**Enclosed liquid handling workstation, 2.0 m**

**Who and why**
- For screening and diagnostics laboratories that run plate assays unattended.
- Staff load labware by hand; the machine pipettes, moves plates and feeds devices.
- About 100 a year. Premium product: reliability comes before price.

**Pipetting**
- Eight independently positioned tips, 1 to 1000 µl, down to 9 mm spacing.
- Also a whole 96-well plate at once, at least 250 µl per well.
- At least 1.4 m of deck width served by one tool or the other.
- Worn seals can be changed on site.

**Plates**
- Store at least 100 plates and present them automatically.
- Carry 0.5 kg, gripped on either side, between the deck and devices as low as 0.3 m above the floor.
- Travel 1.3 m along the machine in under 3 s.

**Must fit**
- Microplates to ANSI/SLAS 1 and 4: 127.76 × 85.48 mm, wells at 9 mm.
- Tips with a 5.8 mm bore and an internal groove of 0.6 mm radius.
- Carriers on a 22.5 mm track pitch.
- A device cabinet or closing panel at the rear, to follow later.

**Room and supply**
- 2.0 m wide; at most 1.3 m deep when closed; under a 2.5 m ceiling with guards open.
- Deck below 1.2 m for standing users.
- Can be brought in through a doorway 1.1 × 2.1 m. Total mass at most 850 kg.
- Room at 15 to 35 °C.
- 115 to 230 V, at most 2160 VA; air filtering and guest devices may have their own cords.

**Safety and cleanliness**
- IEC 61010-1. No powered motion with any side open, including the rear.
- Opening a guard must not lose axis positions.
- HEPA-filtered air from above over at least 0.9 m of deck width.

# The design

**1. Three modules and a hood**

A single 2 m frame would be 1.17 m deep and miss the doorway. I split it into a cabinet on castors, a pipetting module and a rear gripper frame, joined by M8 screws. The deepest, the pipetting module, is about 965 mm over its rear flange and handles. The deck lies at 1040 mm.

The frames are folded steel, mostly 4 mm. Two ribs on four jacks let the deck be levelled after the modules are joined.

**2. Plates travel behind the deck**

A gripper on the pipetting beam couldn't get down to devices at 0.3 m. A fixed rear column at mid-width would need an arm of √(742² + 672²) = 1001 mm to reach the farthest plate. So the column travels 1485 mm, and its arm needs only 300 + 270 + 245 = 815 mm.

The column runs on a rail at each end. A 10 mm shaft ties an upper and a lower pinion together, so the column can't skew freely. At 190 N shared equally, the shaft twists about 0.03 rad, so the foot lags about 0.4 mm while accelerating. A 1 mm spring leaf at the upper carriage absorbs the welded frame's height error.

The arm joints turn about upright axes, so they need no brakes. The column's lift does. Shoulder and elbow each have a drive of the same type: 0.35 N m × 50 × 0.7 efficiency = 12 N m. The jaws open from 75 to 135 mm, which covers both plate sides.

**3. Two pipetting arms on one beam**

Ball screws lose. A 20 mm screw with 20 mm lead needs 3000 rpm for 1 m/s, but over 1.8 m on simple bearings it whirls near 750 rpm. Linear motors let both arms share one magnet track and one scale.

A second beam at the front would need aligning with the first. I use one 60 × 240 mm hollow aluminium extrusion. With two 30 kg arms taken at mid-span, its twist lowers the far nozzles by about 0.3 mm. Joint flexibility comes on top and must be measured, and the total set against what tips and wells allow.

**4. Eight channels at 9 mm**

The 16 mm motors don't fit a 9 mm cassette. I put 17.5 mm cassettes in two opposed banks, each at 18 mm pitch, with the nozzles interleaved. Each channel has pinions on an upper and a lower rack, 205 mm apart, which keep it plumb instead of its size 5 carriages.

A 5 mm plunger moving 55 mm displaces 19.6 × 55 = 1080 µl. It is 316 stainless in a screwed barrel, whose gland bush unscrews to release the seal. The air tube is also the level probe, so PPSU and acetal surround it.

**5. Tips held by squeezed rings**

Pressing on 96 tapered tips at 10 N each would take 960 N, but the head's Z drive gives 200 N. Instead an O-ring lies free at 5.6 mm diameter in the 5.8 mm bore. Closing its gland from 1.4 to 0.9 mm makes it bulge into the tip's groove. That force stays inside the head.

The head's 4 mm plungers move 24 mm: 12.6 × 24 = 302 µl. A sprung plate pushes tips off, and a sensor checks that it came down.

**6. Stacks that rise through the deck**

Shelves at 25 mm pitch in the 433 mm magazine height would hold 4 × 17 = 68 plates. Four stacks hold 4 × 30 = 120, at 14.35 mm per plate. Each has a lead screw, and a ram lifts its last plate to the nest.

The screws turn at 900 rpm. With a free top end they would whirl near 370 rpm; a bronze bush there raises this to about 1600 rpm.

**7. What the main axes need**

Moving masses are estimates, to be weighed. The accelerations for Channel Z, Column Z and Jaws include 9.8 m/s² of gravity.

| Axis | Need | Rated |
|---|---|---|
| Pipetting arm X | 30 kg × 3 m/s² = 90 N while accelerating, plus friction | 90 N, 200 N peak |
| Channel Y | 1 kg × 10 m/s² = 10 N | 20 N |
| Channel Z | 0.5 kg × 20 m/s² = 10 N | 25 N |
| Head Z | pressing tips on: 4 springs × 3.4 N/mm × 11 mm = 150 N | 200 N |
| Head plungers | about 250 N at break-out | 300 N |
| Head tip clamp | 96 × 10 N, plus 150 N from the tip plate's springs = 1110 N | 1200 N |
| Lift | 3.6 kg × 9.8 m/s² = 35 N, plus lifter | 120 N |
| Column X | 31 kg × 5 m/s² = 155 N | 190 N |
| Column Z | 9 kg × 15 m/s² = 135 N | 180 N |
| Shoulder | 1.1 kg m² × 8.4 rad/s² = 9 N m | 12 N m |
| Jaws | 0.5 kg × 15 m/s² = 7.5 N | 2 × 20 N × 0.5 friction = 20 N |

The elbow carries less than the shoulder and has the same drive. The tip clamp has only 90 N to spare on an assumed 10 N per ring; if the rings measure higher, it needs stronger actuators.

**8. Guards, power and moving cables**

Door, flap and cabinet doors have coded locks. Two rear switches keep the axis motors dead until the rear is closed. When a guard is requested open, the drives brake; the contactors drop after 0.3 s, and then the locks release. At 200 N, a 30 kg arm stops from 1 m/s in 0.15 s.

A separate 24 V supply keeps the pipetting arms' encoders and boards alive. Those of the lifts and jaws have a fused 2 A feed from the motor supply, ahead of the contactors; their motors hang behind them. Track, column and arm joints have multi-turn absolute encoders. A brake chopper limits the 48 V rail to 54 V while the drives feed back.

Energy chains are fixed at mid-travel. The head's chain passes the channel arm, so it takes the far lane. Smaller ribbons and leads hang in loops for the Z strokes.

The acrylic door pane is fixed at one screw. Over 1730 mm and 15 K it moves 1.8 mm; its slots allow 4 mm each way.

**9. Making 100 a year**

- **Frames, covers and trays:** laser-cut and folded sheet. Large moulds or pressing tools don't suit this volume.
- **X beam and column core:** extruded 6063, sawn, then drilled in jigs.
- **Arm links, channel frames and head plates:** mostly milled 6061, with cutter radii in the pockets.
- **Side surrounds:** vacuum-formed ABS with draft and round edges.
- **Nozzle parts:** turned or cut from tube. The head's tubes are ground to length so all 96 glands match.
- **Bought:** motors, reducers, rails, racks, belts, locks, supplies, fans, filters and castors.

**10. Assembly and service**

1. Weld the cabinet; fit castors, device slides, lifts, waste drawer and supplies.
2. Build the deck and beam. Slide the finished arms onto the rail ends, then fit the side frames.
3. Join the pipetting module to the cabinet; tie the lift shafts to the deck.
4. Weld the rear frame; fit rails, racks and column. Insert the shaft through the lintel and the lower pinion through the sill.
5. Bolt on the rear frame; fit roof and hood.
6. Level the deck, test earthing and interlocks, and calibrate by weighing.

Lift motors drop out through the cabinet base. Removing a whole pipetting arm means removing a side frame, which I accept as rare work.

**11. Check against the brief**

- **Size:** met. 2000 mm wide, about 1175 mm deep, 2229 mm high with the door raised; deck at 1040 mm.
- **Doorway:** met, module by module: at most about 965 mm deep and 1810 mm high.
- **Mass:** to be weighed. The budget is 642 kg; a piece-by-piece estimate is nearer 731 kg. Both are below 850 kg.
- **Pipetting volumes:** capacity met, 1080 and 302 µl. Accuracy at 1 µl is to be tested.
- **Spacing and width:** met, 9 mm and 1610 mm. Only the channels reach the lifts.
- **Seal change:** to be tested. The channels' bushes and barrels unscrew, but access between the two banks is tight, and the head must be opened to reach its 96 rings.
- **Storage:** met, 120 plates without lids.
- **Gripper:** sized for 0.5 kg; its pads descend to 161 mm. Stiffness on the single column carriage is to be tested. It shares space with the pipetting arms, so they must clear its path.
- **Travel time:** 1.3 / 0.8 + 0.8 / 5 = 1.8 s calculated; to be tested. At 0.8 m/s the column's 10 mm shaft turns about 510 rpm, close under the 550 rpm at which it would whirl on simple bearings. Before release the speed must drop to 0.6 m/s (380 rpm, 2.3 s), or the shaft needs a middle bearing.
- **Labware fit:** met for plates (nests of 129 × 86.6 mm) and track pitch (22.5 mm). Tip grip and release are to be tested; the head's springs end at only about 0.5 N per tip, and the relaxed rings' drag has to be worked out against that.
- **Rear cabinet or panel:** eight quarter-turn receptacles and two coded switches await it; the fit is to be tested.
- **Supply:** to be measured. At 0.9 efficiency and a power factor near 1, 1900 W / 0.9 = 2110 VA, only 2% under the limit. At 115 V that is 18.4 A, so it needs its own 20 A circuit. North American rules allow a plugged-in machine only 16 A on one; there the load must be capped or the connection changed.
- **Room temperature:** panel movement is allowed for; the whole machine is to be tested.
- **Guard opening:** to be tested. Track, column and arm joints count their turns without power; pipetting arms, lifts and jaws keep their encoders and boards powered. The separate 24 V supply has only 6.3 − 6 = 0.3 A left, so lifts and jaws draw on the motor supply instead: 38 + 2 = 40 A of its 42 A.
- **Clean air:** width met, two roof openings of 515 mm = 1.03 m. Airflow and leakage are to be tested; the deck's ends lie outside it.
- **IEC 61010-1 and interlocks:** missed in part. The guest-device outlet strip lies in the gripper's track and must be lifted out before running. If that is forgotten, the column can crush live mains parts. Before release the strip needs a fixed place outside the track, within reach of the guest devices' cords and with a safe run for its own; the model doesn't have this yet. Its outlets also stay live with a guard open, so guest devices could still move; the guard circuit must switch them too. The 475 × 88 mm port under the deck on the right would let a hand in and has no lock, so a 2 mm plate with six screws closes it. The heater shaker is fed behind the contactors, because ahead of them it would run on with a guard open; its plate cools meanwhile, but can still be at 105 °C when the door opens. A touch guard and a hot-surface mark must be added; neither is drawn. The contactors' 24 V load, 33 + 5 = 38 A of the 40 A allowed, is to be measured. The rest is to be tested.
- **Cost:** not costed.

design.py (build123d, millimetres) builds the pieces and their assembly, and ends with product, the parts list, where each made piece names the folder of its shop programs. Its other words: bodies: what moves as one, the first standing still; joins: how the copies of a body hold; joints: a tree, each at 0 in the pose drawn; stops: copies that meet at the end of a range; couples: gears, screws, belts and cables; springs: their two ends; cables: drawn only; order: each copy with the way it comes from, and how far; show: about six seconds of the product at work; yearly: how many are made in a year; spec: the ratings, loads, sizes and flows of such a product; drives: what moves each axis; tools: tool points with their payload. Part 1 of 7:

FILE: design.py
"""Enclosed liquid handling workstation, 2.0 m: cabinet, pipetting module, rear track gripper and filter hood.

x runs along the width, y from the open rear to the front, z up from the floor. Pieces of the fixed frames are
dimensioned from that datum; all others from their own axis or seat.
"""
import functools
import math
from collections import defaultdict
from contextlib import contextmanager

from build123d import *

X, Y, Z = Vector(1, 0, 0), Vector(0, 1, 0), Vector(0, 0, 1)
CUT, SIDES = Mode.SUBTRACT, (-1, 1)
CHAMFER, LEAD_IN = 0.6, 0.4  # at the mouths of seats, and on the ends of rods

STEEL, SHEET_STEEL, GALVANISED = "mild steel S235", "steel DC01", "galvanised steel DX51D"
STAINLESS, TURNING_STAINLESS = "stainless steel 304", "stainless steel 303"
ALU, SHEET_ALU, PROFILE_ALU = "aluminium 6061-T6", "aluminium 5052-H32", "aluminium 6063-T6"
INSULATOR = "PPSU"
GREY, SLATE, BLACK, NAVY = "#bebdc0 paint", "#5d6570 paint", "#1c1c1e paint", "#222f48 paint"
BRIGHT, BLACK_ANODISED, BRUSHED = "aluminium", "#1d1e21 anodised", "stainless steel"
NAVY_PLASTIC, BLACK_PLASTIC, TINTED = "#222f48 plastic", "black plastic", "#7fa6cf clear"

# Envelope
HALF, FRAME_HALF, OPENING_HALF = 1000, 960, 885
SKIRT, FRAME_TOP, ROOF, CREST = 30, 1785, 1830, 1837
BACK, CABINET_FLOOR, SEAM, DECK = 228, 148, 875, 1040  # rear face of the two modules, and their levels
PLATE, ROOF_T, PANE, DOOR_T = 4, 3, 5, 6
WEB = FRAME_HALF - PLATE  # inner face of the side frames
CABINET_FRONT, KNEE = 1095, (1150, 1160)
DOOR_LEAN, APRON_LEAN = 7, 11
FRONT = Pos(0, *KNEE) * Rot(DOOR_LEAN, 0, 0)  # y out of the door's face, z up along it
APRON = Pos(0, *KNEE) * Rot(-APRON_LEAN, 0, 0)

# Rear frame
SILL, LINTEL, MEMBER_HALF, LIP = 110, 1709, 957, 28
GUSSET_X, GUSSET_LOW, GUSSET_HIGH = 800, (44, 129), (1770, 1685)
LATCH_X, LATCH_Z, KEYHOLE_Z = 938, (203, 776, 1030, 1665), (150, 722, 1092, 1610)
MODULE_BOLT_X, MODULE_BOLT_Z = 929, (184, 750, 1064, 1633)
BEAM_BOLT_X, BEAM_BOLT_Z = 915, (1489, 1580, 1671)
CABLE_WAY, ROOF_WAY, PAN_WAYS = (922, 600), (-880, 130), [(x, 320) for x in (-540, -60, 440, 840)]
JUNCTION, SWITCH_LINK = (-930, 1380), (925, 40)
GUSSET_HOLES = ((893, 1727), (878, 1716), (878, 96), (893, 80))
TAB_X, TRAY, TRAY_FRONT = 424, 1636, 56
STRIP_X, STRIP_L, ROOF_POST_X, ROOF_POST = 747, 364, (-915, -579, 0, 579, 915), 20
CHEEK_T, RIB_T, RIB_Z, RIB_SCREW_X = 6, 15, {"Lower": (150, 840), "Upper": (910, 1695)}, 951

# Side surrounds, windows and front
SURROUND_T, SURROUND_BACK, SURROUND_R = 3, FRAME_HALF + PANE, 8
BLOCKS = {"Upper": ((262, 1130), (262, 1740), (1058, 1260), (1006, 1690)), "Lower": ((262, 220), (262, 800), (1012, 220), (1012, 800))}
PORT_Y, PORT_Z = (400, 875), (902, 990)
PILLAR_X, PILLAR_SPACER_Z, DOOR_EDGE, DOOR_LIFT, DOOR_H = 816, (540, 640), 962, 400, 675
DOOR_BAR_X, DOOR_BAR, DOOR_RAIL_Y, GAS_X = 935, (40, 15, 640), -46, 900
DOOR_STILE_X, DOOR_ARM_Z = (PILLAR_X - 42, PILLAR_X - 2), (60, 110)
STOP_BUTTON, STOP_DEPTH = (PILLAR_X + 30, 32), 42
LOCK, LOCK_PLATE_T, LOCK_GAP = (50, 30, 26), 6, 0.2
DOOR_LOCK, FLAP_LOCK_X, FLAP_LOCK_Z, CABINET_LOCK_X, REAR_SWITCH = (-877, 28), (-WEB, PILLAR_X - PLATE), -65, 90, (22, 1561)
HANDLE_X, HANDLE, HANDLE_PITCH = -74, (690, 22, 36), 560
FLAP_SIDE, FLAP_DIP, FLAP_HINGE_X, HINGE_GAP = -137, -175, (-560, 410), 3.5
CABINET_HINGE_X, CABINET_HINGE_Z, KICK = 881, (270, 750), 152
FLAP_RAIL, FLAP_RAIL_X, FLAP_RAIL_Z, TAPE_T = (30, 10), (-922, 778), -22, 1
STAY_AT, STAY_POST, EYE_T = (-56, -50), 30, 1.5  # where the flap's ropes hang on the frame, in the apron's (y, z)
FLAP_EYE = (-DOOR_T - TAPE_T - FLAP_RAIL[0] / 2, FLAP_RAIL_Z)
PANEL_SLEEVE, TIGHT_SLOT, WIDE_SLOT = DOOR_T + 1.2, (15, 7.4), (15, 9.5)  # the acrylic slides 4 each way on its sleeves
APRON_SCREW_X, APRON_SCREW_Z, STILE_SCREW_Z = (-900, -350, 200, 750), -237, (85, 340, 600)
CROSS_SCREW_Z, DOOR_HANDLE_Z = (16, 40), 30

# Deck
TRACKS, TRACK_PITCH, COMB_TRACKS = 80, 22.5, 20
PAN_T, PAN_LOW, PAN_FRONT, DECK_T = 3, 909, 1080, 10
PAN_TOP = DECK - DECK_T
PAN_SCREWS, RAIL_SCREWS = [(y, z) for y in (272, 1020) for z in (925, 965, 1005)], [(-DOOR_T - 28, z) for z in (-225, -249)]  # behind the surrounds
DECK_Y, TRAY_Y, COMB_Y, GUIDE_Y, TOOTH = (418, 890), (918, 1050), 438, (904, 1064), (6, 26, 6)
DECK_SCREW_Y, TRAY_SCREW_Y = (475, 865), 965
RIB, RIB_Y, JACKS = 40, (290, 1074), {-115: (305, 1060), 380: (415, 1060)}  # each rib's x, and where it stands on the cabinet's rails
DUCT_TOP, DUCT_LOW, DUCT_FRONT, CLIP_HALF = 1080, 1001, 395, 65
WINDOW_TOP, WINDOW_R, FIXING_X, FIXING_Z = 1451, 60, (-611, -204, 204, 611), 1530

# Hood
HOOD_HALF, HOOD_Y, HOOD_TOP, PLINTH_TOP, HOOD_T, FAN_DECK = 587, (238, 938), 2134, 1904, 1.5, 2060
ROOF_BEAM_Y, ROOF_BEAM_H = HOOD_Y[1] + 6, 60
HOOD_MIDDLE, FAN_X, FILTER = sum(HOOD_Y) / 2, 280, (1130, 610, 70)
SMALL_SOCKETS, LARGE_SOCKETS, INLET = ((-559, 2001), (-466, 2001), (-556, 1948), (469, 1950), (506, 1950)), ((-511, 1948), (-467, 1948)), (546, 1965)
INLET_WINDOW = (27.6, 47.6)  # round the inlet's body of 27 x 47, with room for the powder coat

# Cabinet
TUBE, TUBE_TOP, POST_X, MIDDLE_RAIL_Y, FRONT_RAIL_Y = 50, 867, -115, 415, 1060
CASTORS = [(x, y) for x in (-840, 840) for y in (305, 1005)]
CASTOR_PAD, BASE_RIB = (112, 104), (6, 52)

# Profile rails: rail width and height, depth of its counterbores, its screw; carriage top, gap, width, length, holes
GUIDES = {
    15: dict(wide=15, high=15, sink=5.3, screw=4, top=28, gap=4.3, width=34, length=61.4, thread=4, deep=5, holes=[(u, v) for u in (-13, 13) for v in (-13, 13)]),
    12: dict(wide=12, high=8, sink=4.5, screw=3, top=13, gap=3, width=27, length=45.4, thread=3, deep=3.5, holes=[(u, v) for u in (-10, 10) for v in (-10, 10)]),
    9: dict(wide=9, high=6.5, sink=3.5, screw=3, top=10, gap=2, width=20, length=28.9, thread=3, deep=3, holes=[(u, v) for u in (-5, 5) for v in (-7.5, 7.5)]),
    7: dict(wide=7, high=4.8, sink=2.3, screw=2, top=8, gap=1.5, width=17, length=22.5, thread=2, deep=2.5, holes=[(u, v) for u in (-4, 4) for v in (-6, 6)]),
    5: dict(wide=5, high=3.7, sink=1.8, screw=1.6, top=6, gap=1.5, width=12, length=16, thread=2, deep=1.5, holes=[(0, -4), (0, 4)]),
}


# Track gripper. The column is dimensioned in x from the middle of its core
COLUMN_X, TRACK_RANGE, LIFT_RANGE = 704, (-1400, 85), (-1100, 0)
SWUNG_IN = {"track z": -135, "shoulder": -90}  # the arm lies over the deck, clear of both uprights
MID_DECK = {"track x": -800, **SWUNG_IN}  # where each joint of the arm has room for its whole range
LOWER_RAIL_Y, UPPER_RAIL_Y, LOWER_CARRIAGE_X, UPPER_CARRIAGE_X, RACK_Y, RACK_HALF = 50, 150, -125, -22, 100, 870
FOOT, COLUMN_LOW, COLUMN_TOP, COLUMN_PLATE = 138, 150, 1614, 12
COLUMN_RAIL_Z, UPPER_BLOCK_Y, LEAF_T, CHAIN_Y = (345, 1545), 70, 1, 40
CORE_Y, CORE_PORTS, SHAFT_AT, SHAFT_D, PINION_D = (22, 78), ((-22, 30), (-22, 70), (22, 70)), (46, 85), 10, 30
ANVIL_WAY = 35  # passes the pinion's teeth, 33 across
SHAFT_FLAT, SHAFT_FLATS = 4.5, (SILL + 9, LINTEL - 9, COLUMN_TOP + COLUMN_PLATE + 58)  # for the set screws of both pinions and the motor
BELT_X, BELT_Y, PULLEY_R, BELT_T, PULLEY_BLOCK = -62, 34, 15.4, 1.7, 42
BELT_GUIDE_X, BELT_GUIDE_Z, BELT_GUIDE_T = -74, (258, 1474), 4
SHOULDER, Z_CARRIAGE = (735, 148, 1448), 47
BELT_ARM_T, BELT_ARM_SCREW_Z = 13.6, (-37, 12)  # from the middle of the Z carriage
UPPER_ARM, FOREARM, HAND = 300, 270, 245
ARM_R, HOUSING_H, ARM_SIDE_T, LID_H, LID_SCREWS = 48, 73, 6, 18, (44, 29)
REDUCER = dict(flange=84, flange_t=7, circle=74, body=64, depth=28.5, output=20, output_d=54, output_circle=40, input=-35.5, input_circle=25.5, bore=19)
JOINT_FRAMES = {"shoulder": Pos(0, 0, -REDUCER["output"]) * Rot(0, 0, 180), "elbow": Pos(-UPPER_ARM, 0, -REDUCER["output"] - HOUSING_H) * Rot(180, 0, 0)}
FOREARM_FRAME = Pos(-UPPER_ARM, 0, -2 * REDUCER["output"] - HOUSING_H)
FOREARM_R, FOREARM_H, WRIST_BELT, WRIST_FLANGE, WRIST_CIRCLE = 32, 34, 70, -39, 24
JAW_RAIL_X, JAW_SCREW, JAW_AT, JAW_RANGE, FINGER_REACH = 152, (131, -10), 27.5, (-12.5, 17.5), 25.5  # opening 75 to 135
GRIPPER_HALF, JAW_LOW, PAD_PITCH = 64, -18, 48

# Pipetting arms
BEAM_Y, BEAM_Z, X_RAIL_Z, MAGNET_Z, SCALE_Z = (BACK + PLATE, 292), (1460, 1700), (1485, 1675), 1580, 1638
MAGNET_BASE_T, MAGNET_SLOT = 6, (8.5, 4.5)
MAGNET_SCREW_X, MAGNET_SCREW_Z, MAGNET_SCREWS = 850, 32, 8
ARM_X, ARM_TRAVEL, ARM_HALF, ARM_BACK, ARM_FRONT, X_CARRIAGE = (518, 755), 1316, 111, (320, 332), (950, 960), 70
Y_BEAM_X, Y_BEAM_Z, ARM_COVER_Z, COVER_T = (96, 108), (1376, 1591), (1315, 1745), 1.5
Y_RAIL_X, Y_RAIL_L, Y_STOP = sum(Y_BEAM_X) / 2, 600, 4  # a stop screw stands so far past each end of a Y rail
BEAM_RAIL_X, BEAM_RAIL_SCREWS = (-910, 875), (-900, 855, 16)  # the buffers at the rails' ends stand 12 past the arms' travel
Y_PINION_D, Y_RACK_T, Y_FACE, Y_RACK_Z = 0.5 * 16, 6, 10, Y_BEAM_Z[1] - 5  # pitch circle, the rack's back to its pitch line, width and level of the teeth
LOWER_RACK_Z, Y_HOME_Z, ARM_RANGE, SHALLOW_SINK = Y_BEAM_Z[0] + 5, 1557, (-ARM_TRAVEL, 8), 1.3
ARM_BOARD, ARM_BOARD_Z, DRIVE_PLUGS = (160, 56), 1763, {"logic": -25.5, "read head": -8.5, "supply": 8.5, "coil": 25.5}

# Energy chains, 22 wide and 12 high. The head's chain passes the channel arm, so it has the far lane
ANCHOR, ARM_CHAIN_R, TRACK_CHAIN_R = (30, 22, 12), 48, 28
ARM_CHAIN_SPARE, TRACK_CHAIN_SPARE = 20, 60  # what stays straight before a strain relief at each end of the travel
CHAIN_LANES, CHAIN_ARM_X, CHAIN_LOW = (BEAM_Y[0] + 43, BEAM_Y[0] + 17), 70, BEAM_Z[1] + 1.5
CHAIN_TOP, TRACK_CHAIN_TOP, TRUNK_Z = CHAIN_LOW + 2 * ARM_CHAIN_R, TRAY + 2 + 2 * TRACK_CHAIN_R, 1692
ARM_CHAIN_FIXED = [x + CHAIN_ARM_X + sum(ARM_RANGE) / 2 for x in ARM_X]  # each in the middle of its moving end's travel
TRACK_CHAIN_FIXED = COLUMN_X + UPPER_CARRIAGE_X + sum(TRACK_RANGE) / 2

# Channel, from the end of its nozzle
CHANNELS, CHANNEL_PITCH, CASSETTE, NOZZLE_Z, FIRST_CHANNEL = 8, 9, 17.5, 1275, 640
Y_RANGE, Z_TRAVEL, PLUNGER_D, PLUNGER_TRAVEL, CLAMP_TRAVEL, EJECTOR_TRAVEL = (-260, 205), 193, 5, 55, 0.5, 7.5
BARREL_X, GUIDE_PIN_X, SPINDLE_X, Z_RAIL_X, Z_SCREW_X, SENSOR_X = 14, 23.5, 32, 52, 69, 3
MANIFOLD, PUMP_SHELF, YOKE_Z, Z_NUT, LOW_SHELF, TOP_SHELF = (54, 68), (193, 201), 130, 300, (85, 95), (322, 332)
WEB_FACE, WEB_EDGE, CHANNEL_RAIL_Z, CHANNEL_CARRIAGES, AIR_Z = -4.75, 45, (52, 320), (260, 305), 61.5
CHANNEL_BOARD, CHANNEL_BOARD_AT = (84, 70), (51, 427)
Y_MOTOR_X, Y_PINION_Z = Y_BEAM_X[0] - Y_RACK_T - Y_PINION_D / 2, Y_RACK_Z - NOZZLE_Z - TOP_SHELF[1]  # the pinion's middle, from the motor's seat
BARREL_L, BARREL_THREAD, BUSH_THREAD = YOKE_Z - MANIFOLD[1], dict(d=8, pitch=0.75, length=4, relief=1.3, root=6.9), dict(d=8, pitch=1, depth=4.5)
RING_Z, SLEEVE_Z, EJECTOR_Z, SLEEVE_D = 5.5, 6.25, 4.5, 5.6  # the tip coupling, for a tip's 5.8 bore
STUD_FLOOR, STUD_TOP, EJECTOR_SEAT, CLAMP_YOKE_Z, INSULATOR_SEAT = 1, 4.85, 24, 48, (5, 4.5)
Y_SHAFT_D, Y_SHAFT_Z, Y_SHAFT_FLAT, Y_COUPLING = 4, (86, 296), 1.5, (289, 305)
LOWER_PINION_Z = LOWER_RACK_Z - NOZZLE_Z
PINION_SCREW_Z = LOWER_PINION_Z + Y_FACE / 2 + 2.5
Y_SENSOR = (Y_BEAM_X[0] - 5, 2.5 - CASSETTE / 2, Y_HOME_Z - NOZZLE_Z)  # its seat; its face runs 2 off the beam
RIBBON_Y, LOOP_X, LOOP_Z, MAST_Z, FINGER_Z = 0.75, (8, 33.5), 262, (268, 369), (374, 386)  # the loop's legs and the middle of its bend, with the pump raised

# 96-channel head
HEAD_Y, BLOCK_Z, HEAD_TRAVEL, HEAD_SCREW, HEAD_RAIL_X, HEAD_CARRIAGE, HEAD_ROD_X = 640, (1308, 1351), 24, (-76, -28), 40, 1565, 56
RING_SEAT, TUBE_SEAT, EAR_H, HANGER_LOW, FOOT_T = (6.65, 1.9), 6, 14, 1330, 8
TIP_PLATE_T, CLAMP_PLATE_Z, SPRING_POCKET, SHOULDER_SCREWS = 3, (15, 32), 9.5, [(x, y) for x in (-60, 60) for y in (-30, 30)]  # from the nozzles' ends
WELLS = [(9 * i - 49.5, 9 * j - 31.5) for i in range(12) for j in range(8)]  # ANSI/SLAS 4
BRIDGE_Z, PLUNGER_PLATE_Z, HEAD_TOP_Z, TIP_DRIVE_X = 1597, 1360, 1406, 76
NUT_BLOCK_SCREW_X, PLATE_SENSOR_Y, PLUNGER_SENSOR_X, TIP_SENSOR_Z = (-54, -40, -12), 40, 40, CLAMP_PLATE_Z[0] + 4.5
HEAD_Y_RANGE, HEAD_Y_HOME, HEAD_TOP_T, ROD_SEAT = (-205, 230), (Y_BEAM_X[0] - Y_RACK_T / 2, 72), 15, 15
HEAD_LOOP_X, HEAD_LOOP_Y, HEAD_LOOP_Z, HEAD_LEADS = 40, (26, -38), 1460, {"PUMP": (-7.5, 4), "TIP1": (-2, 3), "TIP2": (3, 3), "sense": (7.5, 2.5)}  # each lead's place in the clamps, and its diameter

# Labware lift, waste, device stand and boards
LIFT_X, LIFT_Y, LIFT_WINDOW, LIFT_TRAVEL = -742.5, (520, 620, 720, 820), (136, 93.5), 750
LIFT_MIDDLE, LIFT_BASE, LIFT_TOP, LIFT_WALL_X, LIFT_DEPTH, LIFT_SCREW_X = sum(LIFT_Y) / len(LIFT_Y), 204, 1012, (-845, -620), (300, 880), -660
LIFTER_Z, LIFT_RAM, MAGAZINE_Z, SHAFT_Z, CARRIER_Z, SENSOR_Z = 212, (100, 150), (375, 808), (812, 1110), (830, 1000), (225, 960)
STACK, GUIDE_T, FLARE, FLARE_ANGLE = (130, 87.5), 1.5, 12, 12  # inside the guides, round a plate of 127.76 x 85.48
LIFT_THROAT, NEST_H, NEST_LEAD_IN, NEST_FUNNEL = (129.5, 87), 12, (6, 30), (3, 45)  # each lead-in's height and angle
PLATE_SEAT = (129, 86.6)  # for the ANSI/SLAS 1 footprint, 127.76 x 85.48
CARRIER_W, COMB_T, COMB_PLAY, COLLAR_SCREW_Y = 7 * TRACK_PITCH + 10.5, 8, 0.3, 203
SLIDE_L, SLIDE_T, SLIDE_TRAVEL, MAGAZINE_SLIDES = 600, 13, 400, (315, 570, 764)
TELESCOPE_L, TELESCOPE_STAGE = 700, 315  # two stages: the magazine comes out 630, its last stack clear of the cabinet
WASTE_AT, WASTE_SLOT, WASTE_X, FIN_X, FLOOR_TOP = (-502, 815), (116, 110), -484, -434, CABINET_FLOOR + 3  # the slot takes 96 tips at once
WASTE_BIN, CHUTE_LOW, WASTE_TRAY, WASTE_Y, WASTE_TRAY_Z = (180, 528, 130), 310, (190, 540, 90), 720, 164
CRADLE_Y, CRADLE_T, WASTE_SLIDE_Z, SHAKER_AT = 700, 3, 205, (-530, 600)
CHUTE_SCREWS = {s: [(WASTE_AT[0] + s * 78, WASTE_AT[1] + v) for v in (-40, 40)] for s in SIDES}
PROFILE, STAND_X, STAND_Y, STAND_POST_Y, STAND_TOP = 40, (347, 840), (350, 800), (390, 760), 537
DEVICE_PLATES, DEVICE_PLATE = ((118, 645), (594, 700)), (400, 700, 12)
LIFT_BOARD, LIFT_BOARD_AT, AXIS_BOARD, BOARD_T = (200, 370), (-713, 411), (90, 44), 1.6
LIFT_BOARD_HOLES = [(x, y) for x in (-94, 94) for y in (-178, -60, 60, 178)] + [(-40, -178), (40, -178), (-42, 178), (19, 178)]
AXIS_BOARD_HOLES, CHANNEL_BOARD_HOLES = [(-41, -18), (41, 18)], [(0, -30), (0, 30)]
CHANNEL_PLUGS = {"bus": (16, 29), "brake": (33, 16), "Y": (-38, -29.5), "Z": (-20, -29.5), "PUMP": (7, -29.5), "TIP": (28, -29.5), "sense": (-30, 12.5), "home": (13, 3)}  # pin 1 of each
HEAD_BOARD, HEAD_BOARD_HOLES = (116, 68), [(x, y) for x in (-54, 54) for y in (-30, 30)]
HEAD_PLUGS = {"bus": (28, 28), "brake": (48, 16), "Y": (-45, -28.5), "Z": (-26, -28.5), "PUMP": (-5, -28.5), "TIP1": (17, -28.5), "TIP2": (33, -28.5), "home": (-29, 6), "sense": (10, 3)}
AXIS_PLUGS = {"bus": (-38.5, 3), "onward": (-31, -16), "FIRST": (7, -16.5), "SECOND": (26, -16.5)}
ARM_BOARD_HOLES = [(x, y) for x in (-76, 76) for y in (-24, 24)] + [(0, 0)]
ARM_PLUGS = {"motor supply": (-62, -17), "logic": (-40, -20), "head": (-14, -20), "drive": (24, -20), **{k: (17 * k - 64.5, 21) for k in range(CHANNELS)}}
CORD_ENTRY, STRIP_ENTRY = (-330, 960), (-180, 470)
EARTH_POINTS = {"cabinet": Pos(-360, 830, CABINET_FLOOR), "module": Pos(-590, 320, PAN_TOP), "track": Pos(-860, 200, SILL), "hood": Pos(500, 300, FAN_DECK - 2) * Rot(180, 0, 0),
                "hood shell": Pos(572, HOOD_Y[0] + HOOD_T, 1936) * Rot(-90, 0, -90)}
SUPPLY_X, CARRIER_H, STRIP_AT = -240, 73, Pos(-590, 112, SILL + 15) * Rot(0, 0, 26)
SUPPLIES = {  # middle (y, z) on the panel, depth, length, height, number of terminal blocks
    "Controller": ((560, 330), 32, 110, 147, 4), "Safety relay": ((700, 230), 68, 100, 100, 3), "Mains box": ((900, 230), 70, 140, 110, 2),
    "Drive supply": ((870, 365), 41, 250, 127, 3), "Motor supply": ((870, 505), 41, 290, 127, 3), "Logic supply": ((585, 462), 30, 160, 97, 3),
    "Fuse block": ((570, 205), 36, 90, 84, 5),
}
CHOPPER, CHOPPER_AT, CHOPPER_PLUG_Z = (25, 42, 94), (650, 350), 32


# ---------------------------------------------------------------- features
# Each adds to, or cuts from, the piece being built. A sketch across "x" is drawn in (y, z), across "y" in (x, z),
# across "z" in (x, y); span is from where to where it is extruded.

def across(axis, level, at=Location()):
    plane = {"x": Plane.YZ.offset(level), "y": Plane.XZ.offset(-level), "z": Plane.XY.offset(level)}[axis]
    return Plane(at * plane.location)


def extrude_span(sketch, axis, span, mode, at=Location()):
    way = across(axis, 0, at).z_dir * (-1 if axis == "y" else 1)
    extrude(sketch, amount=abs(span[1] - span[0]), dir=way, mode=mode)


def outline(plane, corners):
    """A closed sketch through corners (u, v) or (u, v, radius)."""
    runs = []
    for before, corner, after in zip(corners[-1:] + corners[:-1], corners, corners[1:] + corners[:1]):
        here = Vector(corner[:2])
        if len(corner) < 3 or not corner[2]:
            runs.append((here, None, here))
            continue
        back, on = (Vector(before[:2]) - here).normalized(), (Vector(after[:2]) - here).normalized()
        half = math.radians(back.get_angle(on)) / 2
        reach, inset = corner[2] / math.tan(half), corner[2] / math.sin(half) - corner[2]
        runs.append((here + back * reach, here + (back + on).normalized() * inset, here + on * reach))
    with BuildSketch(plane) as sketch:
        with BuildLine():
            for (start, middle, end), (following, _, _) in zip(runs, runs[1:] + runs[:1]):
                if middle is not None:
                    ThreePointArc(start, middle, end)
                if (following - end).length > 1e-6:
                    Line(end, following)
        make_face()
    return sketch.sketch


def rectangle(u, v, r=0):
    return [(u[0], v[0], r), (u[1], v[0], r), (u[1], v[1], r), (u[0], v[1], r)]


def about(middle, size):
    return (middle - size / 2, middle + size / 2)


def row(first, last, count):
    return [first + (last - first) * k / (count - 1) for k in range(count)]


def ring(diameter, count, start=0):
    turns = [math.radians(start + 360 * k / count) for k in range(count)]
    return [(diameter / 2 * math.cos(t), diameter / 2 * math.sin(t)) for t in turns]


def prism(axis, span, corners, mode=Mode.ADD, at=Location()):
    extrude_span(outline(across(axis, min(span), at), corners), axis, span, mode, at)


def block(x, y, z, mode=Mode.ADD, r=0, axis="z", at=Location()):
    """A block between three pairs of limits; r rounds its edges along the axis."""
    span, u, v = {"x": (x, y, z), "y": (y, x, z), "z": (z, x, y)}[axis]
    prism(axis, span, rectangle(u, v, r), mode, at)


def rods(axis, span, d, centres=((0, 0),), mode=Mode.ADD, at=Location()):
    with BuildSketch(across(axis, min(span), at)) as sketch:
        with Locations(*centres):
            Circle(d / 2)
    extrude_span(sketch.sketch, axis, span, mode, at)


def bores(axis, span, d, centres=((0, 0),), at=Location()):
    rods(axis, span, d, centres, CUT, at)


def drilled(at, way, d, depth):
    """A blind hole with the point of its drill."""
    mouth = Plane(at, z_dir=way)
    add([Solid.make_cylinder(d / 2, depth, mouth), Solid.make_cone(d / 2, 0, 0.3 * d, mouth.offset(depth))], mode=CUT)


def bore_seat(d, mouth, depth, centre=(0, 0)):
    """A bore down from the level of its mouth, with a lead-in chamfer."""
    bores("z", (mouth - depth, mouth), d, [centre])
    add(Solid.make_cone(d / 2, d / 2 + CHAMFER, CHAMFER, Plane((*centre, mouth - CHAMFER))), mode=CUT)


def rod_with_lead_ins(d, low, high):
    with BuildPart() as p:
        r = d / 2
        turned([(0, low), (r - LEAD_IN, low), (r, low + 2 * LEAD_IN), (r, high - 2 * LEAD_IN), (r - LEAD_IN, high), (0, high)])
    return p.part


def pads(axis, span, size, centres, r=0, mode=Mode.ADD, at=Location()):
    """Rectangles of one size with round corners; r of half the width makes slots."""
    with BuildSketch(across(axis, min(span), at)) as sketch:
        with Locations(*centres):
            if not r:
                Rectangle(*size)
            elif 2 * r < min(size):
                RectangleRounded(*size, r)
            else:
                SlotOverall(max(size), min(size), rotation=90 * (size[1] > size[0]))
    extrude_span(sketch.sketch, axis, span, mode, at)


def windows(axis, span, size, centres, r=0, at=Location()):
    pads(axis, span, size, centres, r, CUT, at)


def turned(profile, mode=Mode.ADD):
    """A body of revolution about z from corners (radius, z)."""
    revolve(outline(Plane.XZ, profile), Axis.Z, mode=mode)


def folded(axis, span, line, t, r=None, at=Location()):
    """Sheet of thickness t to the left of the line, bent with the inside radius r, or with a corner's own."""
    points = [Vector(p[:2]) for p in line]
    lefts = [Z.cross(b - a).normalized() for a, b in zip(points, points[1:])]
    near, far = [], []
    for corner, point, a, b in zip(line, points, lefts[:1] + lefts, lefts + lefts[-1:]):
        inside, turn = corner[2] if len(corner) > 2 else r or t, a.cross(b).Z
        other = point + (a + b) * (t / (1 + a.dot(b)))
        radii = (0, 0) if abs(turn) < 1e-9 else (inside + t, inside) if turn > 0 else (inside, inside + t)
        near.append((point.X, point.Y, radii[0]))
        far.append((other.X, other.Y, radii[1]))
    prism(axis, span, near + far[::-1], at=at)


def hand(side):
    """Mirrors what has been built for the +x side if the piece belongs on the other."""
    if side < 0:
        mirror(about=Plane.YZ, mode=Mode.REPLACE)


# ---------------------------------------------------------------- parts list and hole series
# A row of screws is stated once, in the assembly plan. It gives each piece that it passes its clearance holes and
# the last its tapped ones; these are cut as every piece's last feature.

PITCH = {1.6: 0.35, 2: 0.4, 2.5: 0.45, 3: 0.5, 4: 0.7, 5: 0.8, 6: 1, 8: 1.25, 10: 1.5}
CLEARANCE = {1.6: 1.8, 2: 2.4, 2.5: 2.9, 3: 3.4, 4: 4.5, 5: 5.5, 6: 6.6, 8: 9}
COARSE, LONG_ROWS = {3: 3.6, 4: 4.8, 5: 5.8}, ("Cable tray", "Waste cradle", "Slide wall", "Roof")  # ISO 273 coarse, for pieces whose screws stand far apart
CAP_HEAD = {1.6: (3, 1.5), 2: (3.8, 1.5), 2.5: (4.5, 2), 3: (5.5, 2.5), 4: (7, 3), 5: (8.5, 4), 6: (10, 5), 8: (13, 6)}
BUTTON_KEY = {2.5: 1.5, 3: 2, 4: 2.5, 5: 3, 6: 4, 8: 5}
COUNTERBORE = {1.6: 3.3, 2: 4.2, 2.5: 5, 3: 6, 4: 7.5, 5: 9.5, 6: 11, 8: 14}
COUNTERSUNK_HEAD = 2.24  # in diameters
STANDARD = {"Cap": "ISO4762", "Button": "ISO7380", "Countersunk": "ISO10642", "Set": "ISO4026"}
CLINCH_NUTS = {3: (4.2, 6.3, 1.5), 4: (5.4, 7.9, 2), 5: (6.4, 8.7, 2), 6: (8.75, 11.1, 4.1), 8: (10.5, 12.7, 5.5)}  # hole in the sheet, diameter, height
CLINCH_SHANK = 1.4
PIECES, MAKERS, HOLES = {}, {}, defaultdict(dict)


def hole_series(name, body):
    """The body with its holes. A blind thread has 2.5 pitches of core hole under it; one that would leave a skin goes through."""
    if not HOLES[name]:
        return body
    tools = []
    for hole in HOLES[name].values():
        at, way, d, depth, pitch = (hole[k] for k in ("at", "way", "d", "depth", "pitch"))
        if pitch and "folder" in PIECES[name]:
            hole["through"] = not body.is_inside(at + way * (depth + 2.5 * pitch + 0.3 * d + 0.8))
            if hole["through"]:
                depth += 2.5 * pitch + 0.3 * d + 0.8
            else:
                tools.append(Solid.make_cylinder((d - pitch) / 2, 2.5 * pitch, Plane(at + way * depth, z_dir=way)))
        if hole["countersink"]:
            tools.append(Solid.make_cone(hole["countersink"] / 2, 0, hole["countersink"] / 2, Plane(at, z_dir=way)))
        past = 0.01 * (1 + (d in (*CLEARANCE.values(), *COARSE.values())))
        tools.append(Solid.make_cylinder(d / 2, depth + past, Plane(at - way * 0.01, z_dir=way)))
    with BuildPart() as piece:
        add(body)
        add(tools, mode=CUT)
    return piece.part


def listed(name, entry):
    def register(function):
        PIECES[name] = entry
        MAKERS[name] = functools.cache(functools.wraps(function)(lambda: hole_series(name, function())))
        return MAKERS[name]
    return register


def made(name, material, finish, **more):
    return listed(name, {"folder": name.lower().replace(" ", "_"), "material": material, "finish": finish, **more})


def bought(name, sold_as, material, finish, grams, **more):
    return listed(name, {"bought": sold_as, "material": material, "finish": finish, "grams": grams, **more})


def make_clinch_nut(d):
    """It stands on the back of its sheet, z = 0."""
    seat, wide, high = CLINCH_NUTS[d]
    with BuildPart() as nut:
        turned([(0, high), (wide / 2, high), (wide / 2, 0), (seat / 2, 0), (seat / 2, -CLINCH_SHANK), (0, -CLINCH_SHANK)])
        bores("z", (-CLINCH_SHANK, high), d)
    return nut.part


def make_screw(kind, d, length):
    with BuildPart() as screw:
        shank = [(d / 2, 0), (d / 2, 0.1 * d - length), (0.4 * d, -length), (0, -length)]
        if kind == "Cap":
            (head, key), top = CAP_HEAD[d], d
            turned([(0, top), (0.45 * head, top), (head / 2, 0.9 * top), (head / 2, 0), *shank])
        elif kind == "Button":
            key, top = BUTTON_KEY[d], 0.55 * d
            turned([(0, top), (0.42 * d, top), (0.85 * d, 0.24 * d), (0.95 * d, 0.08 * d), (0.95 * d, 0), *shank])
        elif kind == "Countersunk":
            key, top, head = BUTTON_KEY[d], 0, COUNTERSUNK_HEAD * d
            turned([(0, 0), (head / 2, 0), (d / 2, (d - head) / 2), *shank[1:]])
        else:
            key, top = d / 2, 0
            turned([(0, 0), *shank])
        prism("z", (top - 0.45 * d, top), ring(key / math.cos(math.pi / 6), 6), CUT)
    return screw.part


# ---------------------------------------------------------------- rear frame of the track gripper

def upright(side):
    """A channel whose rear flange runs out into two mitred gussets."""
    with BuildPart() as p:
        inner, flat = OPENING_HALF, OPENING_HALF + 2 * PLATE
        folded("z", (GUSSET_LOW[1] + PLATE, GUSSET_HIGH[1] - PLATE), [(FRAME_HALF, BACK), (inner, BACK), (inner, 0), (FRAME_HALF, 0)], PLATE)
        prism("y", (0, PLATE), [(FRAME_HALF, SKIRT), (FRAME_HALF, FRAME_TOP), (GUSSET_X, FRAME_TOP), (GUSSET_X, GUSSET_HIGH[0]), (inner, GUSSET_HIGH[1]),
                                (flat, GUSSET_HIGH[1]), (flat, GUSSET_LOW[1]), (inner, GUSSET_LOW[1]), (GUSSET_X, GUSSET_LOW[0]), (GUSSET_X, SKIRT)])
        block((flat, FRAME_HALF), (BACK - PLATE, BACK), (SKIRT, FRAME_TOP))
        block((inner, inner + PLATE), (10 * PLATE, BACK - 3 * PLATE), (SILL, LINTEL))
        rear = (0, PLATE)
        windows("y", rear, (34, 50), [(932, 1561), (932, 253)], 4)  # cable ways to a rear cabinet
        windows("y", rear, (7, 77), [(930, 1390), (930, 424)], 3.5)
        bores("y", rear, 13, [(LATCH_X, z) for z in KEYHOLE_Z])
        bores("y", rear, 12.3, [(LATCH_X, z) for z in LATCH_Z])
        windows("y", rear, (6, 32), [(LATCH_X, z) for z in KEYHOLE_Z], 3)
        bores("y", rear, 12, [(MODULE_BOLT_X, z) for z in MODULE_BOLT_Z] + [(945, 1645), (945, 951), (929, 937), (929, 877), (945, 863), (946, 174)])
        bores("y", rear, 10, GUSSET_HOLES)
        bores("y", rear, 5, [(x, z) for x in (918, 945) for z in (1520, 1465, 292, 338)] + [(950, 1064), (950, 750)] + [(900, z) for z in (425, 965, 1375)])
        web = (inner, inner + PLATE)
        if side < 0:
            windows("x", web, (140, 540), [(95, 1213)], 4)
            windows("x", web, (140, 470), [(95, 605)], 4)
        else:
            windows("x", web, (140, 300), [(92, 1087)], 4)
            windows("x", web, (78, 50), [(90, 795)], 4)
            windows("x", web, (40, 10), [(110, 1480), (125, 1395), (105, 1325), (130, 380)], 2)
        bores("y", (BACK - PLATE, BACK), 30, [CABLE_WAY])  # cables to the modules
        bores("y", (BACK - PLATE, BACK), 12, [(BEAM_BOLT_X, z) for z in BEAM_BOLT_Z])  # clear the heads of the beam's screws
        hand(side)
    return p.part


@made("Left upright", STEEL, GREY)
def make_left_upright():
    return upright(-1)


@made("Right upright", STEEL, GREY)
def make_right_upright():
    return upright(1)


@made("Sill", STEEL, GREY)
def make_sill():
    with BuildPart() as p:
        folded("x", (-MEMBER_HALF, MEMBER_HALF), [(BACK - PLATE, SKIRT), (BACK - PLATE, SILL), (PLATE, SILL), (PLATE, SKIRT)], PLATE)
        rear = (PLATE, 2 * PLATE)
        bores("y", rear, 10, [(s * x, z) for s in SIDES for x, z in GUSSET_HOLES[3:]])
        bores("y", rear, 6, [(s * x, 78) for s in SIDES for x in (154, 266, 766)] + [(80, 56)])
        bores("y", rear, 4, [(x, 96) for x in (-372, -200, 0, 200, 372)])
        windows("y", rear, (32, 7), [(0, 56)], 3.5)
        bores("z", (SILL - PLATE, SILL), 6, [(s * x, 175) for s in SIDES for x in (215, 255, 375, 452)])
        bores("z", (SILL - PLATE, SILL), ANVIL_WAY, [(COLUMN_X + SHAFT_AT[0], SHAFT_AT[1])])  # for the anvil under the shaft's bearing, and then the lower pinion
    return p.part


@made("Lintel", STEEL, GREY)
def make_lintel():
    with BuildPart() as p:
        rear, front = PLATE, BACK - PLATE
        folded("x", (-MEMBER_HALF, MEMBER_HALF), [(rear + LIP, FRAME_TOP), (rear, FRAME_TOP), (rear, LINTEL), (front, LINTEL), (front, FRAME_TOP)], PLATE)
        face = (rear, rear + PLATE)
        windows("y", face, (6, 30), [(s * x, 1753) for s in SIDES for x in (383, 460)], 3)
        bores("y", face, 16, [(0, 1756)])
        bores("y", face, 12, [(-77, 1758)])
        bores("y", face, 6, [(-16, 1756), (16, 1756), (-93, 1758), (766, 1732)])
        bores("y", face, 10, [(s * GUSSET_HOLES[0][0], GUSSET_HOLES[0][1]) for s in SIDES])
        bores("y", face, 4, [(s * x, 1770) for s in SIDES for x in (303, 441, 640)])
        bores("z", (LINTEL, LINTEL + PLATE), 14, [(s * SWITCH_LINK[0], SWITCH_LINK[1]) for s in SIDES])  # the link between the rear switches
        bores("z", (LINTEL, LINTEL + PLATE), 14, [(COLUMN_X + SHAFT_AT[0], SHAFT_AT[1])])  # the column's shaft goes in here
    return p.part


@made("Frame tab", STEEL, GREY)
def make_frame_tab():
    with BuildPart() as p:
        prism("y", (0, PLATE), [(-52, 0, 3), (52, 0, 3), (52, 60), (44, 68), (-44, 68), (-52, 60)])
    return p.part


@made("Track cover", SHEET_STEEL, GREY)
def make_track_cover():
    """Shields the upper rail, and is the trough of the column's energy chain."""
    with BuildPart() as p:
        t, ends = 2, (-876, 571)
        folded("x", ends, [(PLATE - t, 1672), (PLATE - t, 1662), (24, TRAY), (TRAY_FRONT, TRAY), (TRAY_FRONT, TRAY + 16)], t)
        prism("y", (PLATE - t, PLATE), [(ends[0], 1668), (ends[1], 1668), (ends[1], 1672), (514, 1738), (-808, 1738), (ends[0], 1672)])
        bores("y", (0, PLATE), 6, [(x, 1675) for x in row(-770, 480, 8)])
        folded("x", (ends[1] - 10, ends[1] + 60), [(28, TRAY), (TRAY_FRONT, TRAY), (TRAY_FRONT, TRAY + 16)], t)  # the trough runs on past the shield
    return p.part


@made("Roof post", STEEL, GREY)
def make_roof_post():
    with BuildPart() as p:
        block(about(0, ROOF_POST), about(0, ROOF_POST), (0, ROOF - ROOF_T - FRAME_TOP))
    return p.part


@made("Roof strip", STAINLESS, BRUSHED)
def make_roof_strip():
    with BuildPart() as p:
        block(about(0, STRIP_L), (-1.5, 0), (1, 41), r=2, axis="y")
    return p.part


def own_thread(d, length, male=True):
    return [{"male": male, "d": d, "pitch": 1, "from": [0, 0, 0], "to": [0, 0, -length]}]


def panel_nut(d):
    with BuildPart() as p:
        prism("z", (-2.5, 0), ring(d + 7, 6))
        bores("z", (-2.5, 0), d)
    return p.part


@bought("Latch nut", "panel nut M12 x 1", STAINLESS, BRUSHED, 2.4, threads=own_thread(12, 2.5, False))
def make_latch_nut():
    return panel_nut(12)


@bought("Latch receptacle", "receptacle for a quarter-turn fastener, M12 x 1", STAINLESS, BRUSHED, 9, threads=own_thread(12, 12))
def make_latch_receptacle():
    with BuildPart() as p:
        prism("z", (0, 1.5), [(-12, 0, 10), (0, -21, 4), (12, 0, 10), (0, 21, 4)])
        rods("z", (-12, 0), 12)
        bores("z", (-10, 1.5), 8)
    return p.part


def grommet(sheet, d=30):
    with BuildPart() as p:
        r = d / 2
        turned([(r - 3, 2), (r + 2, 2), (r + 3, 0), (r, 0), (r, -sheet), (r + 0.8, -sheet), (r - 1, -sheet - 3), (r - 3, -sheet - 3)])
    return p.part


@bought("Grommet", "rubber grommet for a 30 hole in 3 mm", "rubber", "black rubber", 3)
def make_grommet():
    return grommet(3)


@bought("Small grommet", "rubber grommet for a 14 hole in 4 mm", "rubber", "black rubber", 1)
def make_small_grommet():
    return grommet(PLATE, 14)


@bought("Long grommet", "rubber grommet for a 30 hole in 8 mm", "rubber", "black rubber", 4.5)
def make_long_grommet():
    return grommet(2 * PLATE)


@bought("Earth lug", "ring terminal M4 for 2.5 mm2, with captive toothed washer", "copper", "bright steel", 1.5)
def make_earth_lug():
    with BuildPart() as p:
        rods("z", (0, 1.5), 10)
        block((0, 18), (-2, 2), (0, 1.5))
        rods("x", (9, 18), 4, [(0, 2.5)])
    return p.part


@made("Upper cheek", "ABS", NAVY_PLASTIC)
def make_upper_cheek():
    with BuildPart() as p:
        folded("y", about(0, BACK - 2), [(HALF, SEAM + 2), (HALF, CREST), (935, CREST)], CHEEK_T, 29)
    return p.part


@made("Lower cheek", "ABS", NAVY_PLASTIC)
def make_lower_cheek():
    with BuildPart() as p:
        folded("y", about(0, BACK - 2), [(FRAME_HALF + 2, SKIRT - 2), (HALF, SKIRT - 2), (HALF, SEAM - 2)], CHEEK_T, 18)
    return p.part


@made("Cheek rib", "ABS", NAVY_PLASTIC)
def make_cheek_rib():
    with BuildPart() as p:
        block((-52, 0), about(0, BACK - 2 * PLATE), about(0, RIB_T))
    return p.part


# ---------------------------------------------------------------- frames of cabinet and pipetting module

@made("Cabinet base", STEEL, GREY)
def make_cabinet_base():
    with BuildPart() as p:
        front, flat = FRONT_RAIL_Y + TUBE / 2, WEB - 2 * PLATE
        folded("x", (-flat + 2, flat - 2), [(front, SKIRT), (front, CABINET_FLOOR), (BACK, CABINET_FLOOR), (BACK, SKIRT)], PLATE)
        folded("y", (BACK + 10, front - 10), [(WEB, SKIRT + 50), (WEB, CABINET_FLOOR), (-WEB, CABINET_FLOOR), (-WEB, SKIRT + 50)], PLATE)
        for y in (BACK, front - PLATE):  # both flanges run out to the sides, and are welded to them
            block((-WEB, WEB), (y, y + PLATE), (SKIRT, CABINET_FLOOR - 10))
        bores("y", (BACK, BACK + PLATE), 6, [(x, 126) for x in row(-765, 765, 19)])
        bores("z", (CABINET_FLOOR - PLATE, CABINET_FLOOR), 24.3, [CORD_ENTRY, STRIP_ENTRY])  # mains cords
        windows("z", (CABINET_FLOOR - PLATE, CABINET_FLOOR), (60, 360), [(LIFT_SCREW_X, LIFT_MIDDLE)], 8)  # the lifts' motors come out here
        windows("z", (CABINET_FLOOR - PLATE, CABINET_FLOOR), (216, 630), [(x, 645) for x, _ in DEVICE_PLATES], 20)  # under the floor plate
    return p.part


def cabinet_side(side):
    with BuildPart() as p:
        front, bend = CABINET_FRONT - 2, 2 * PLATE
        block((WEB, FRAME_HALF), (BACK + bend, front - bend), (SKIRT, SEAM - bend))
        block((WEB, FRAME_HALF), (BACK, BACK + 2 * bend), (SKIRT, CABINET_FLOOR - 10))
        folded("z", (CABINET_FLOOR + 4, SEAM - 10), [(OPENING_HALF, BACK), (FRAME_HALF, BACK), (FRAME_HALF, BACK + 20)], PLATE)
        folded("z", (SKIRT, SEAM - 10), [(FRAME_HALF, front - 20), (FRAME_HALF, front), (OPENING_HALF, front)], PLATE)
        folded("y", (BACK + 10, front - 10), [(FRAME_HALF, SEAM - 20), (FRAME_HALF, SEAM), (900, SEAM)], PLATE)
        block((WEB, FRAME_HALF), (292, 985), (180, 812), CUT, 30, "x")
        bores("y", (BACK, BACK + PLATE), 30, [CABLE_WAY])
        hand(side)
    return p.part


@made("Left cabinet side", STEEL, GREY)
def make_left_cabinet_side():
    return cabinet_side(-1)


@made("Right cabinet side", STEEL, GREY)
def make_right_cabinet_side():
    return cabinet_side(1)


def square_tube(length):
    with BuildPart() as p:
        block(about(0, TUBE), about(0, TUBE), (0, length), r=5)
        block(about(0, TUBE - 6), about(0, TUBE - 6), (0, length), CUT, 2)
        bores("x", (TUBE / 2 - 3, TUBE / 2), 5, [(0, 100)])  # vent for welding
    return p.part

@made("Cabinet post", STEEL, GREY)
def make_cabinet_post():
    return square_tube(TUBE_TOP - CABINET_FLOOR)


@made("Cross member", STEEL, GREY)
def make_cross_member():
    return square_tube(WEB + POST_X - TUBE / 2)


@made("Front rail", STEEL, GREY)
def make_front_rail():
    return square_tube(2 * WEB)


@made("Spine rail", STEEL, GREY)
def make_spine_rail():
    return square_tube(FRONT_RAIL_Y - TUBE / 2 - (BACK + 8 + TUBE))


@made("Middle rail", STEEL, GREY)
def make_middle_rail():
    return square_tube(WEB - POST_X - TUBE / 2)


@made("Post gusset", STEEL, GREY)
def make_post_gusset():
    with BuildPart() as p:
        block((-36, 36), (-PLATE, 0), (-88, 0), r=5, axis="y")
    return p.part


CASTOR, CASTOR_PLATE, CASTOR_H = "levelling castor, polyurethane wheel 100, 400 kg", 6, 134


@made("Castor pad", STEEL, GREY)
def make_castor_pad():
    with BuildPart() as p:
        block(about(0, CASTOR_PAD[0]), about(0, CASTOR_PAD[1]), (0, CABINET_FLOOR - PLATE - CASTOR_H), r=10)
    return p.part


@made("Base rib", STEEL, GREY)
def make_base_rib():
    """One on each side of the castor pads carries their load to the base's flanges; its corners clear the bends."""
    with BuildPart() as p:
        (t, high), rear, front = BASE_RIB, BACK + PLATE, FRONT_RAIL_Y + TUBE / 2 - PLATE
        prism("x", about(0, t), [(rear, -high), (front, -high), (front, -5), (front - 5, 0), (rear + 5, 0), (rear, -5)])
    return p.part


@bought("Castor fork", CASTOR, "steel", "zinc steel", 1100)
def make_castor_fork():
    with BuildPart() as p:
        high = CASTOR_H
        block((-50, 50), (-50, 50), (high - CASTOR_PLATE, high), r=10)
        rods("z", (high - 30, high - 6), 72)
        for s in SIDES:
            prism("y", about(s * 22, 4), [(-34, high - 24), (-34, 36, 12), (8, 36, 12), (28, high - 24)])
        rods("y", (-24, 24), 12, [(-15, 50)])
        rods("z", (12, high - 6), 16, [(45, 0)])  # the levelling spindle and its pad
        rods("z", (0, 12), 36, [(45, 0)])
    return p.part


@bought("Castor wheel", CASTOR, "polyurethane", "grey plastic", 400)
def make_castor_wheel():
    with BuildPart() as p:
        rods("y", (-18, 18), 100, [(-15, 50)])
        chamfer(p.edges().filter_by(GeomType.CIRCLE), 3)
        bores("y", (-18, 18), 12, [(-15, 50)])
    return p.part


def on_slope(frame, y, z):
    p = (frame * Pos(0, y, z)).position
    return p.Y, p.Z


def slope_at(frame, y, level):
    """Where the line y of a leaning face crosses a level."""
    (y0, z0), (y1, z1) = on_slope(frame, y, 0), on_slope(frame, y, 1)
    return y0 + (y1 - y0) * (level - z0) / (z1 - z0), level


def side_frame(side):
    with BuildPart() as p:
        bend, top, web = 2 * PLATE, ROOF - ROOF_T, (WEB, FRAME_HALF)
        prism("x", web, [(BACK + bend, SEAM + bend), slope_at(APRON, -DOOR_T - bend, SEAM + bend), on_slope(APRON, -DOOR_T - bend, -25),
                         on_slope(FRONT, DOOR_RAIL_Y - bend, -15), slope_at(FRONT, DOOR_RAIL_Y - bend, top - bend), (BACK + bend, top - bend)])
        folded("z", (SEAM + 10, top - 10), [(OPENING_HALF, BACK), (FRAME_HALF, BACK), (FRAME_HALF, BACK + 20)], PLATE)
        folded("y", (BACK + 10, 1000), [(FRAME_HALF, top - 20), (FRAME_HALF, top), (920, top)], PLATE)
        folded("y", (BACK + 10, 1065), [(900, SEAM), (FRAME_HALF, SEAM), (FRAME_HALF, SEAM + 20)], PLATE)
        folded("z", (-10, 650), [(FRAME_HALF, DOOR_RAIL_Y - 20), (FRAME_HALF, DOOR_RAIL_Y), (OPENING_HALF - 15, DOOR_RAIL_Y)], PLATE, at=FRONT)
        folded("z", (-205, FLAP_SIDE - 5), [(FRAME_HALF, -DOOR_T - 20), (FRAME_HALF, -DOOR_T), (OPENING_HALF, -DOOR_T)], PLATE, at=APRON)
        prism("x", web, [(296, 1050, 30), (1025, 1050, 30), (1035, 1170, 30), (965, 1760, 30), (296, 1760, 30)], CUT)
        if side > 0:
            block(web, PORT_Y, PORT_Z, CUT, 8, "x")
        hand(side)
    return p.part


@made("Left side frame", STEEL, SLATE)
def make_left_side_frame():
    return side_frame(-1)


@made("Right side frame", STEEL, SLATE)
def make_right_side_frame():
    return side_frame(1)


@made("Deck pan", GALVANISED, "zinc steel")
def make_deck_pan():
    with BuildPart() as p:
        rear, top = BACK + PLATE, (PAN_TOP - PAN_T, PAN_TOP)
        folded("x", about(0, 2 * WEB - 16), [(PAN_FRONT, 975), (PAN_FRONT, PAN_TOP), (rear, PAN_TOP), (rear, PAN_LOW)], PAN_T)
        folded("y", (rear + 8, PAN_FRONT - 40), [(WEB, PAN_LOW), (WEB, PAN_TOP), (-WEB, PAN_TOP), (-WEB, PAN_LOW)], PAN_T)
        block((WEB - PAN_T, WEB), (PORT_Y[0] - 20, PORT_Y[1] + 20), (PAN_LOW, PORT_Z[1]), CUT)
        face, keyholes = (rear, rear + PAN_T), row(-875, -797, 4)
        bores("y", face, 12, [(x, 976) for x in keyholes])
        windows("y", face, (6, 20), [(x, 968) for x in keyholes], 3)
        bores("y", face, 7, [(x, z) for x in (-210, 106) for z in (952, 971)])
        windows("z", top, (150, 420), [(LIFT_X, LIFT_MIDDLE)], 10)
        for x in ((-390, -160), (100, 335), (425, 860)):  # under the deck plates
            block(x, (515, 825), top, CUT, 20)
        windows("z", top, WASTE_SLOT, [WASTE_AT], 5)
        bores("z", top, 30, PAN_WAYS)  # cables into the rear duct
    return p.part


def deck_plate(side):
    with BuildPart() as p:
        block((side * 0.5, side * (WEB - 6)), DECK_Y, (PAN_TOP, DECK), r=3)
        if side < 0:
            windows("z", (PAN_TOP, DECK), (140, 400), [(LIFT_X, LIFT_MIDDLE)], 3)
            windows("z", (PAN_TOP, DECK), WASTE_SLOT, [WASTE_AT], 5)
            bores("z", (PAN_TOP, DECK), 8, CHUTE_SCREWS[-1] + CHUTE_SCREWS[1])  # clear the tips of the chute's screws
    return p.part


@made("Left deck plate", SHEET_ALU, BRIGHT)
def make_left_deck_plate():
    return deck_plate(-1)


@made("Right deck plate", SHEET_ALU, BRIGHT)
def make_right_deck_plate():
    return deck_plate(1)


@made("Loading tray", SHEET_ALU, BRIGHT)
def make_loading_tray():
    with BuildPart() as p:
        block(about(0, 2 * WEB - 12), TRAY_Y, (PAN_TOP, DECK), r=3)
    return p.part


def track_teeth(y, level):
    half = COMB_TRACKS * TRACK_PITCH / 2
    pads("z", (level, level + TOOTH[2]), TOOTH[:2], [(x, y) for x in row(TRACK_PITCH / 2 - half, half - TRACK_PITCH / 2, COMB_TRACKS)], TOOTH[0] / 2)


@made("Track comb", "acetal (POM)", BLACK_PLASTIC)
def make_track_comb():
    """Twenty teeth on a back, against which the carriers are pushed home."""
    with BuildPart() as p:
        block(about(0, COMB_TRACKS * TRACK_PITCH - 0.5), (-10, 0), (0, TOOTH[2]))
        track_teeth(3, 0)
    return p.part


@made("Track guide", "acetal (POM)", BLACK_PLASTIC)
def make_track_guide():
    """Twenty teeth on a strip that lies flush with the deck, so that carriers slide in from the flap."""
    with BuildPart() as p:
        block(about(0, COMB_TRACKS * TRACK_PITCH - 0.5), about(0, TOOTH[1] + 1), (0, DECK_T))
        track_teeth(0, DECK_T)
    return p.part


@made("Deck rib", STEEL, GREY)
def make_deck_rib():
    with BuildPart() as p:
        block(about(0, RIB), RIB_Y, (-RIB, 0), r=5, axis="y")
        block(about(0, RIB - 6), RIB_Y, (3 - RIB, -3), CUT, 2, "y")
    return p.part


JACK_L = 130


@bought("Deck jack", f"levelling foot M8 x {JACK_L}, pad 24", "steel", "zinc steel", 75, threads=[{"male": True, "d": 8, "pitch": 1.25, "from": [0, 0, 18], "to": [0, 0, JACK_L]}])
def make_deck_jack():
    with BuildPart() as p:
        turned([(0, 0), (12, 0), (12, 6), (7, 10), (4, 10), (4, JACK_L), (0, JACK_L)])
        prism("z", (10, 18), ring(15, 6))
    return p.part


@listed("Jack nut", {"bought": "ISO4032 M8", "finish": "zinc steel"})
def make_jack_nut():
    with BuildPart() as p:
        prism("z", (0, 6.8), ring(13 / math.cos(math.pi / 6), 6))
        bores("z", (0, 6.8), 8)
    return p.part


def duct_cover(side):
    with BuildPart() as p:
        t, rear = 1.5, BACK + PLATE - 1.5
        folded("x", (0.5, OPENING_HALF - 2), [(DUCT_FRONT + 20, PAN_TOP + t), (DUCT_FRONT, PAN_TOP + t), (DUCT_FRONT, DUCT_TOP), (rear, DUCT_TOP), (rear, DUCT_TOP - 20)], t)
        prism("y", (rear, rear + t), [(0.5, DUCT_TOP - 10), (0.5, DUCT_LOW), (845, DUCT_LOW, 90), (OPENING_HALF - 2, 1050), (OPENING_HALF - 2, DUCT_TOP - 10)])
        block((0, CLIP_HALF + 3), (rear, rear + 40), (DUCT_LOW, DUCT_TOP), CUT)
        windows("z", (DUCT_TOP - t, DUCT_TOP), (40, 20), [(490, DUCT_FRONT - 24)], 5)  # cables to deck devices
        hand(side)
    return p.part


@made("Left duct cover", SHEET_STEEL, GREY)
def make_left_duct_cover():
    return duct_cover(-1)


@made("Right duct cover", SHEET_STEEL, GREY)
def make_right_duct_cover():
    return duct_cover(1)


@made("Duct clip", STAINLESS, BRUSHED)
def make_duct_clip():
    with BuildPart() as p:
        folded("x", about(0, 2 * CLIP_HALF), [(36, 0), (-2, 0), (-2, DUCT_LOW - DUCT_TOP - 2)], 2, 4)
    return p.part


@made("Rear panel", STAINLESS, BRUSHED)
def make_rear_panel():
    with BuildPart() as p:
        half, sheet = OPENING_HALF - 1, (BACK + 2, BACK + PLATE)
        block((-half, half), sheet, (WINDOW_TOP - WINDOW_R - 5, FRAME_TOP))
        folded("x", (-half, half), [(sheet[1], LINTEL), (sheet[1], ROOF - ROOF_T), (BACK - 22, ROOF - ROOF_T)], 2)  # carries the roof under the hood's rear
        prism("y", sheet, [(2 - half, 1300), (half - 2, 1300), (half - 2, WINDOW_TOP, WINDOW_R), (2 - half, WINDOW_TOP, WINDOW_R)], CUT)
        bores("y", sheet, 9, [(x + s * 10.5, 1596) for x in row(-445, 372, 5) for s in SIDES])
    return p.part


@made("Panel fixing", TURNING_STAINLESS, BRUSHED)
def make_panel_fixing():
    with BuildPart() as p:
        turned([(3.3, 0), (15, 0), (15, 3), (13, 5), (7, 5), (7, 2), (3.3, 2)])
    return p.part


@made("Front header", SHEET_STEEL, GREY)
def make_front_header():
    with BuildPart() as p:
        face = DOOR_RAIL_Y - PLATE
        folded("x", about(0, 2 * OPENING_HALF + 20), [(face - 30, 425), (face, 425), (face, 648), (face - 30, 648)], 2)
    return p.part


@bought("Status light", "RGB LED light bar 24 V 12 W, 1200 long", "polycarbonate", "white plastic", 350)
def make_status_light():
    with BuildPart() as p:
        block((-600, 600), (-8, 8), (-10, 0), r=3, axis="x")
        block((-625, 625), (-6, 6), (-3, 0))
    return p.part


@made("Roof beam", SHEET_STEEL, GREY)
def make_roof_beam():
    """Carries the roof under the hood's front, from side frame to side frame."""
    with BuildPart() as p:
        y, top = ROOF_BEAM_Y, ROOF - ROOF_T
        folded("x", about(0, 1832), [(y + 36, top), (y, top), (y, top - ROOF_BEAM_H), (y + 24, top - ROOF_BEAM_H)], 2)
        folded("z", (top - ROOF_BEAM_H + 8, top - 12), [(-WEB, y + 32), (-WEB, y), (WEB, y), (WEB, y + 32)], 2)
    return p.part
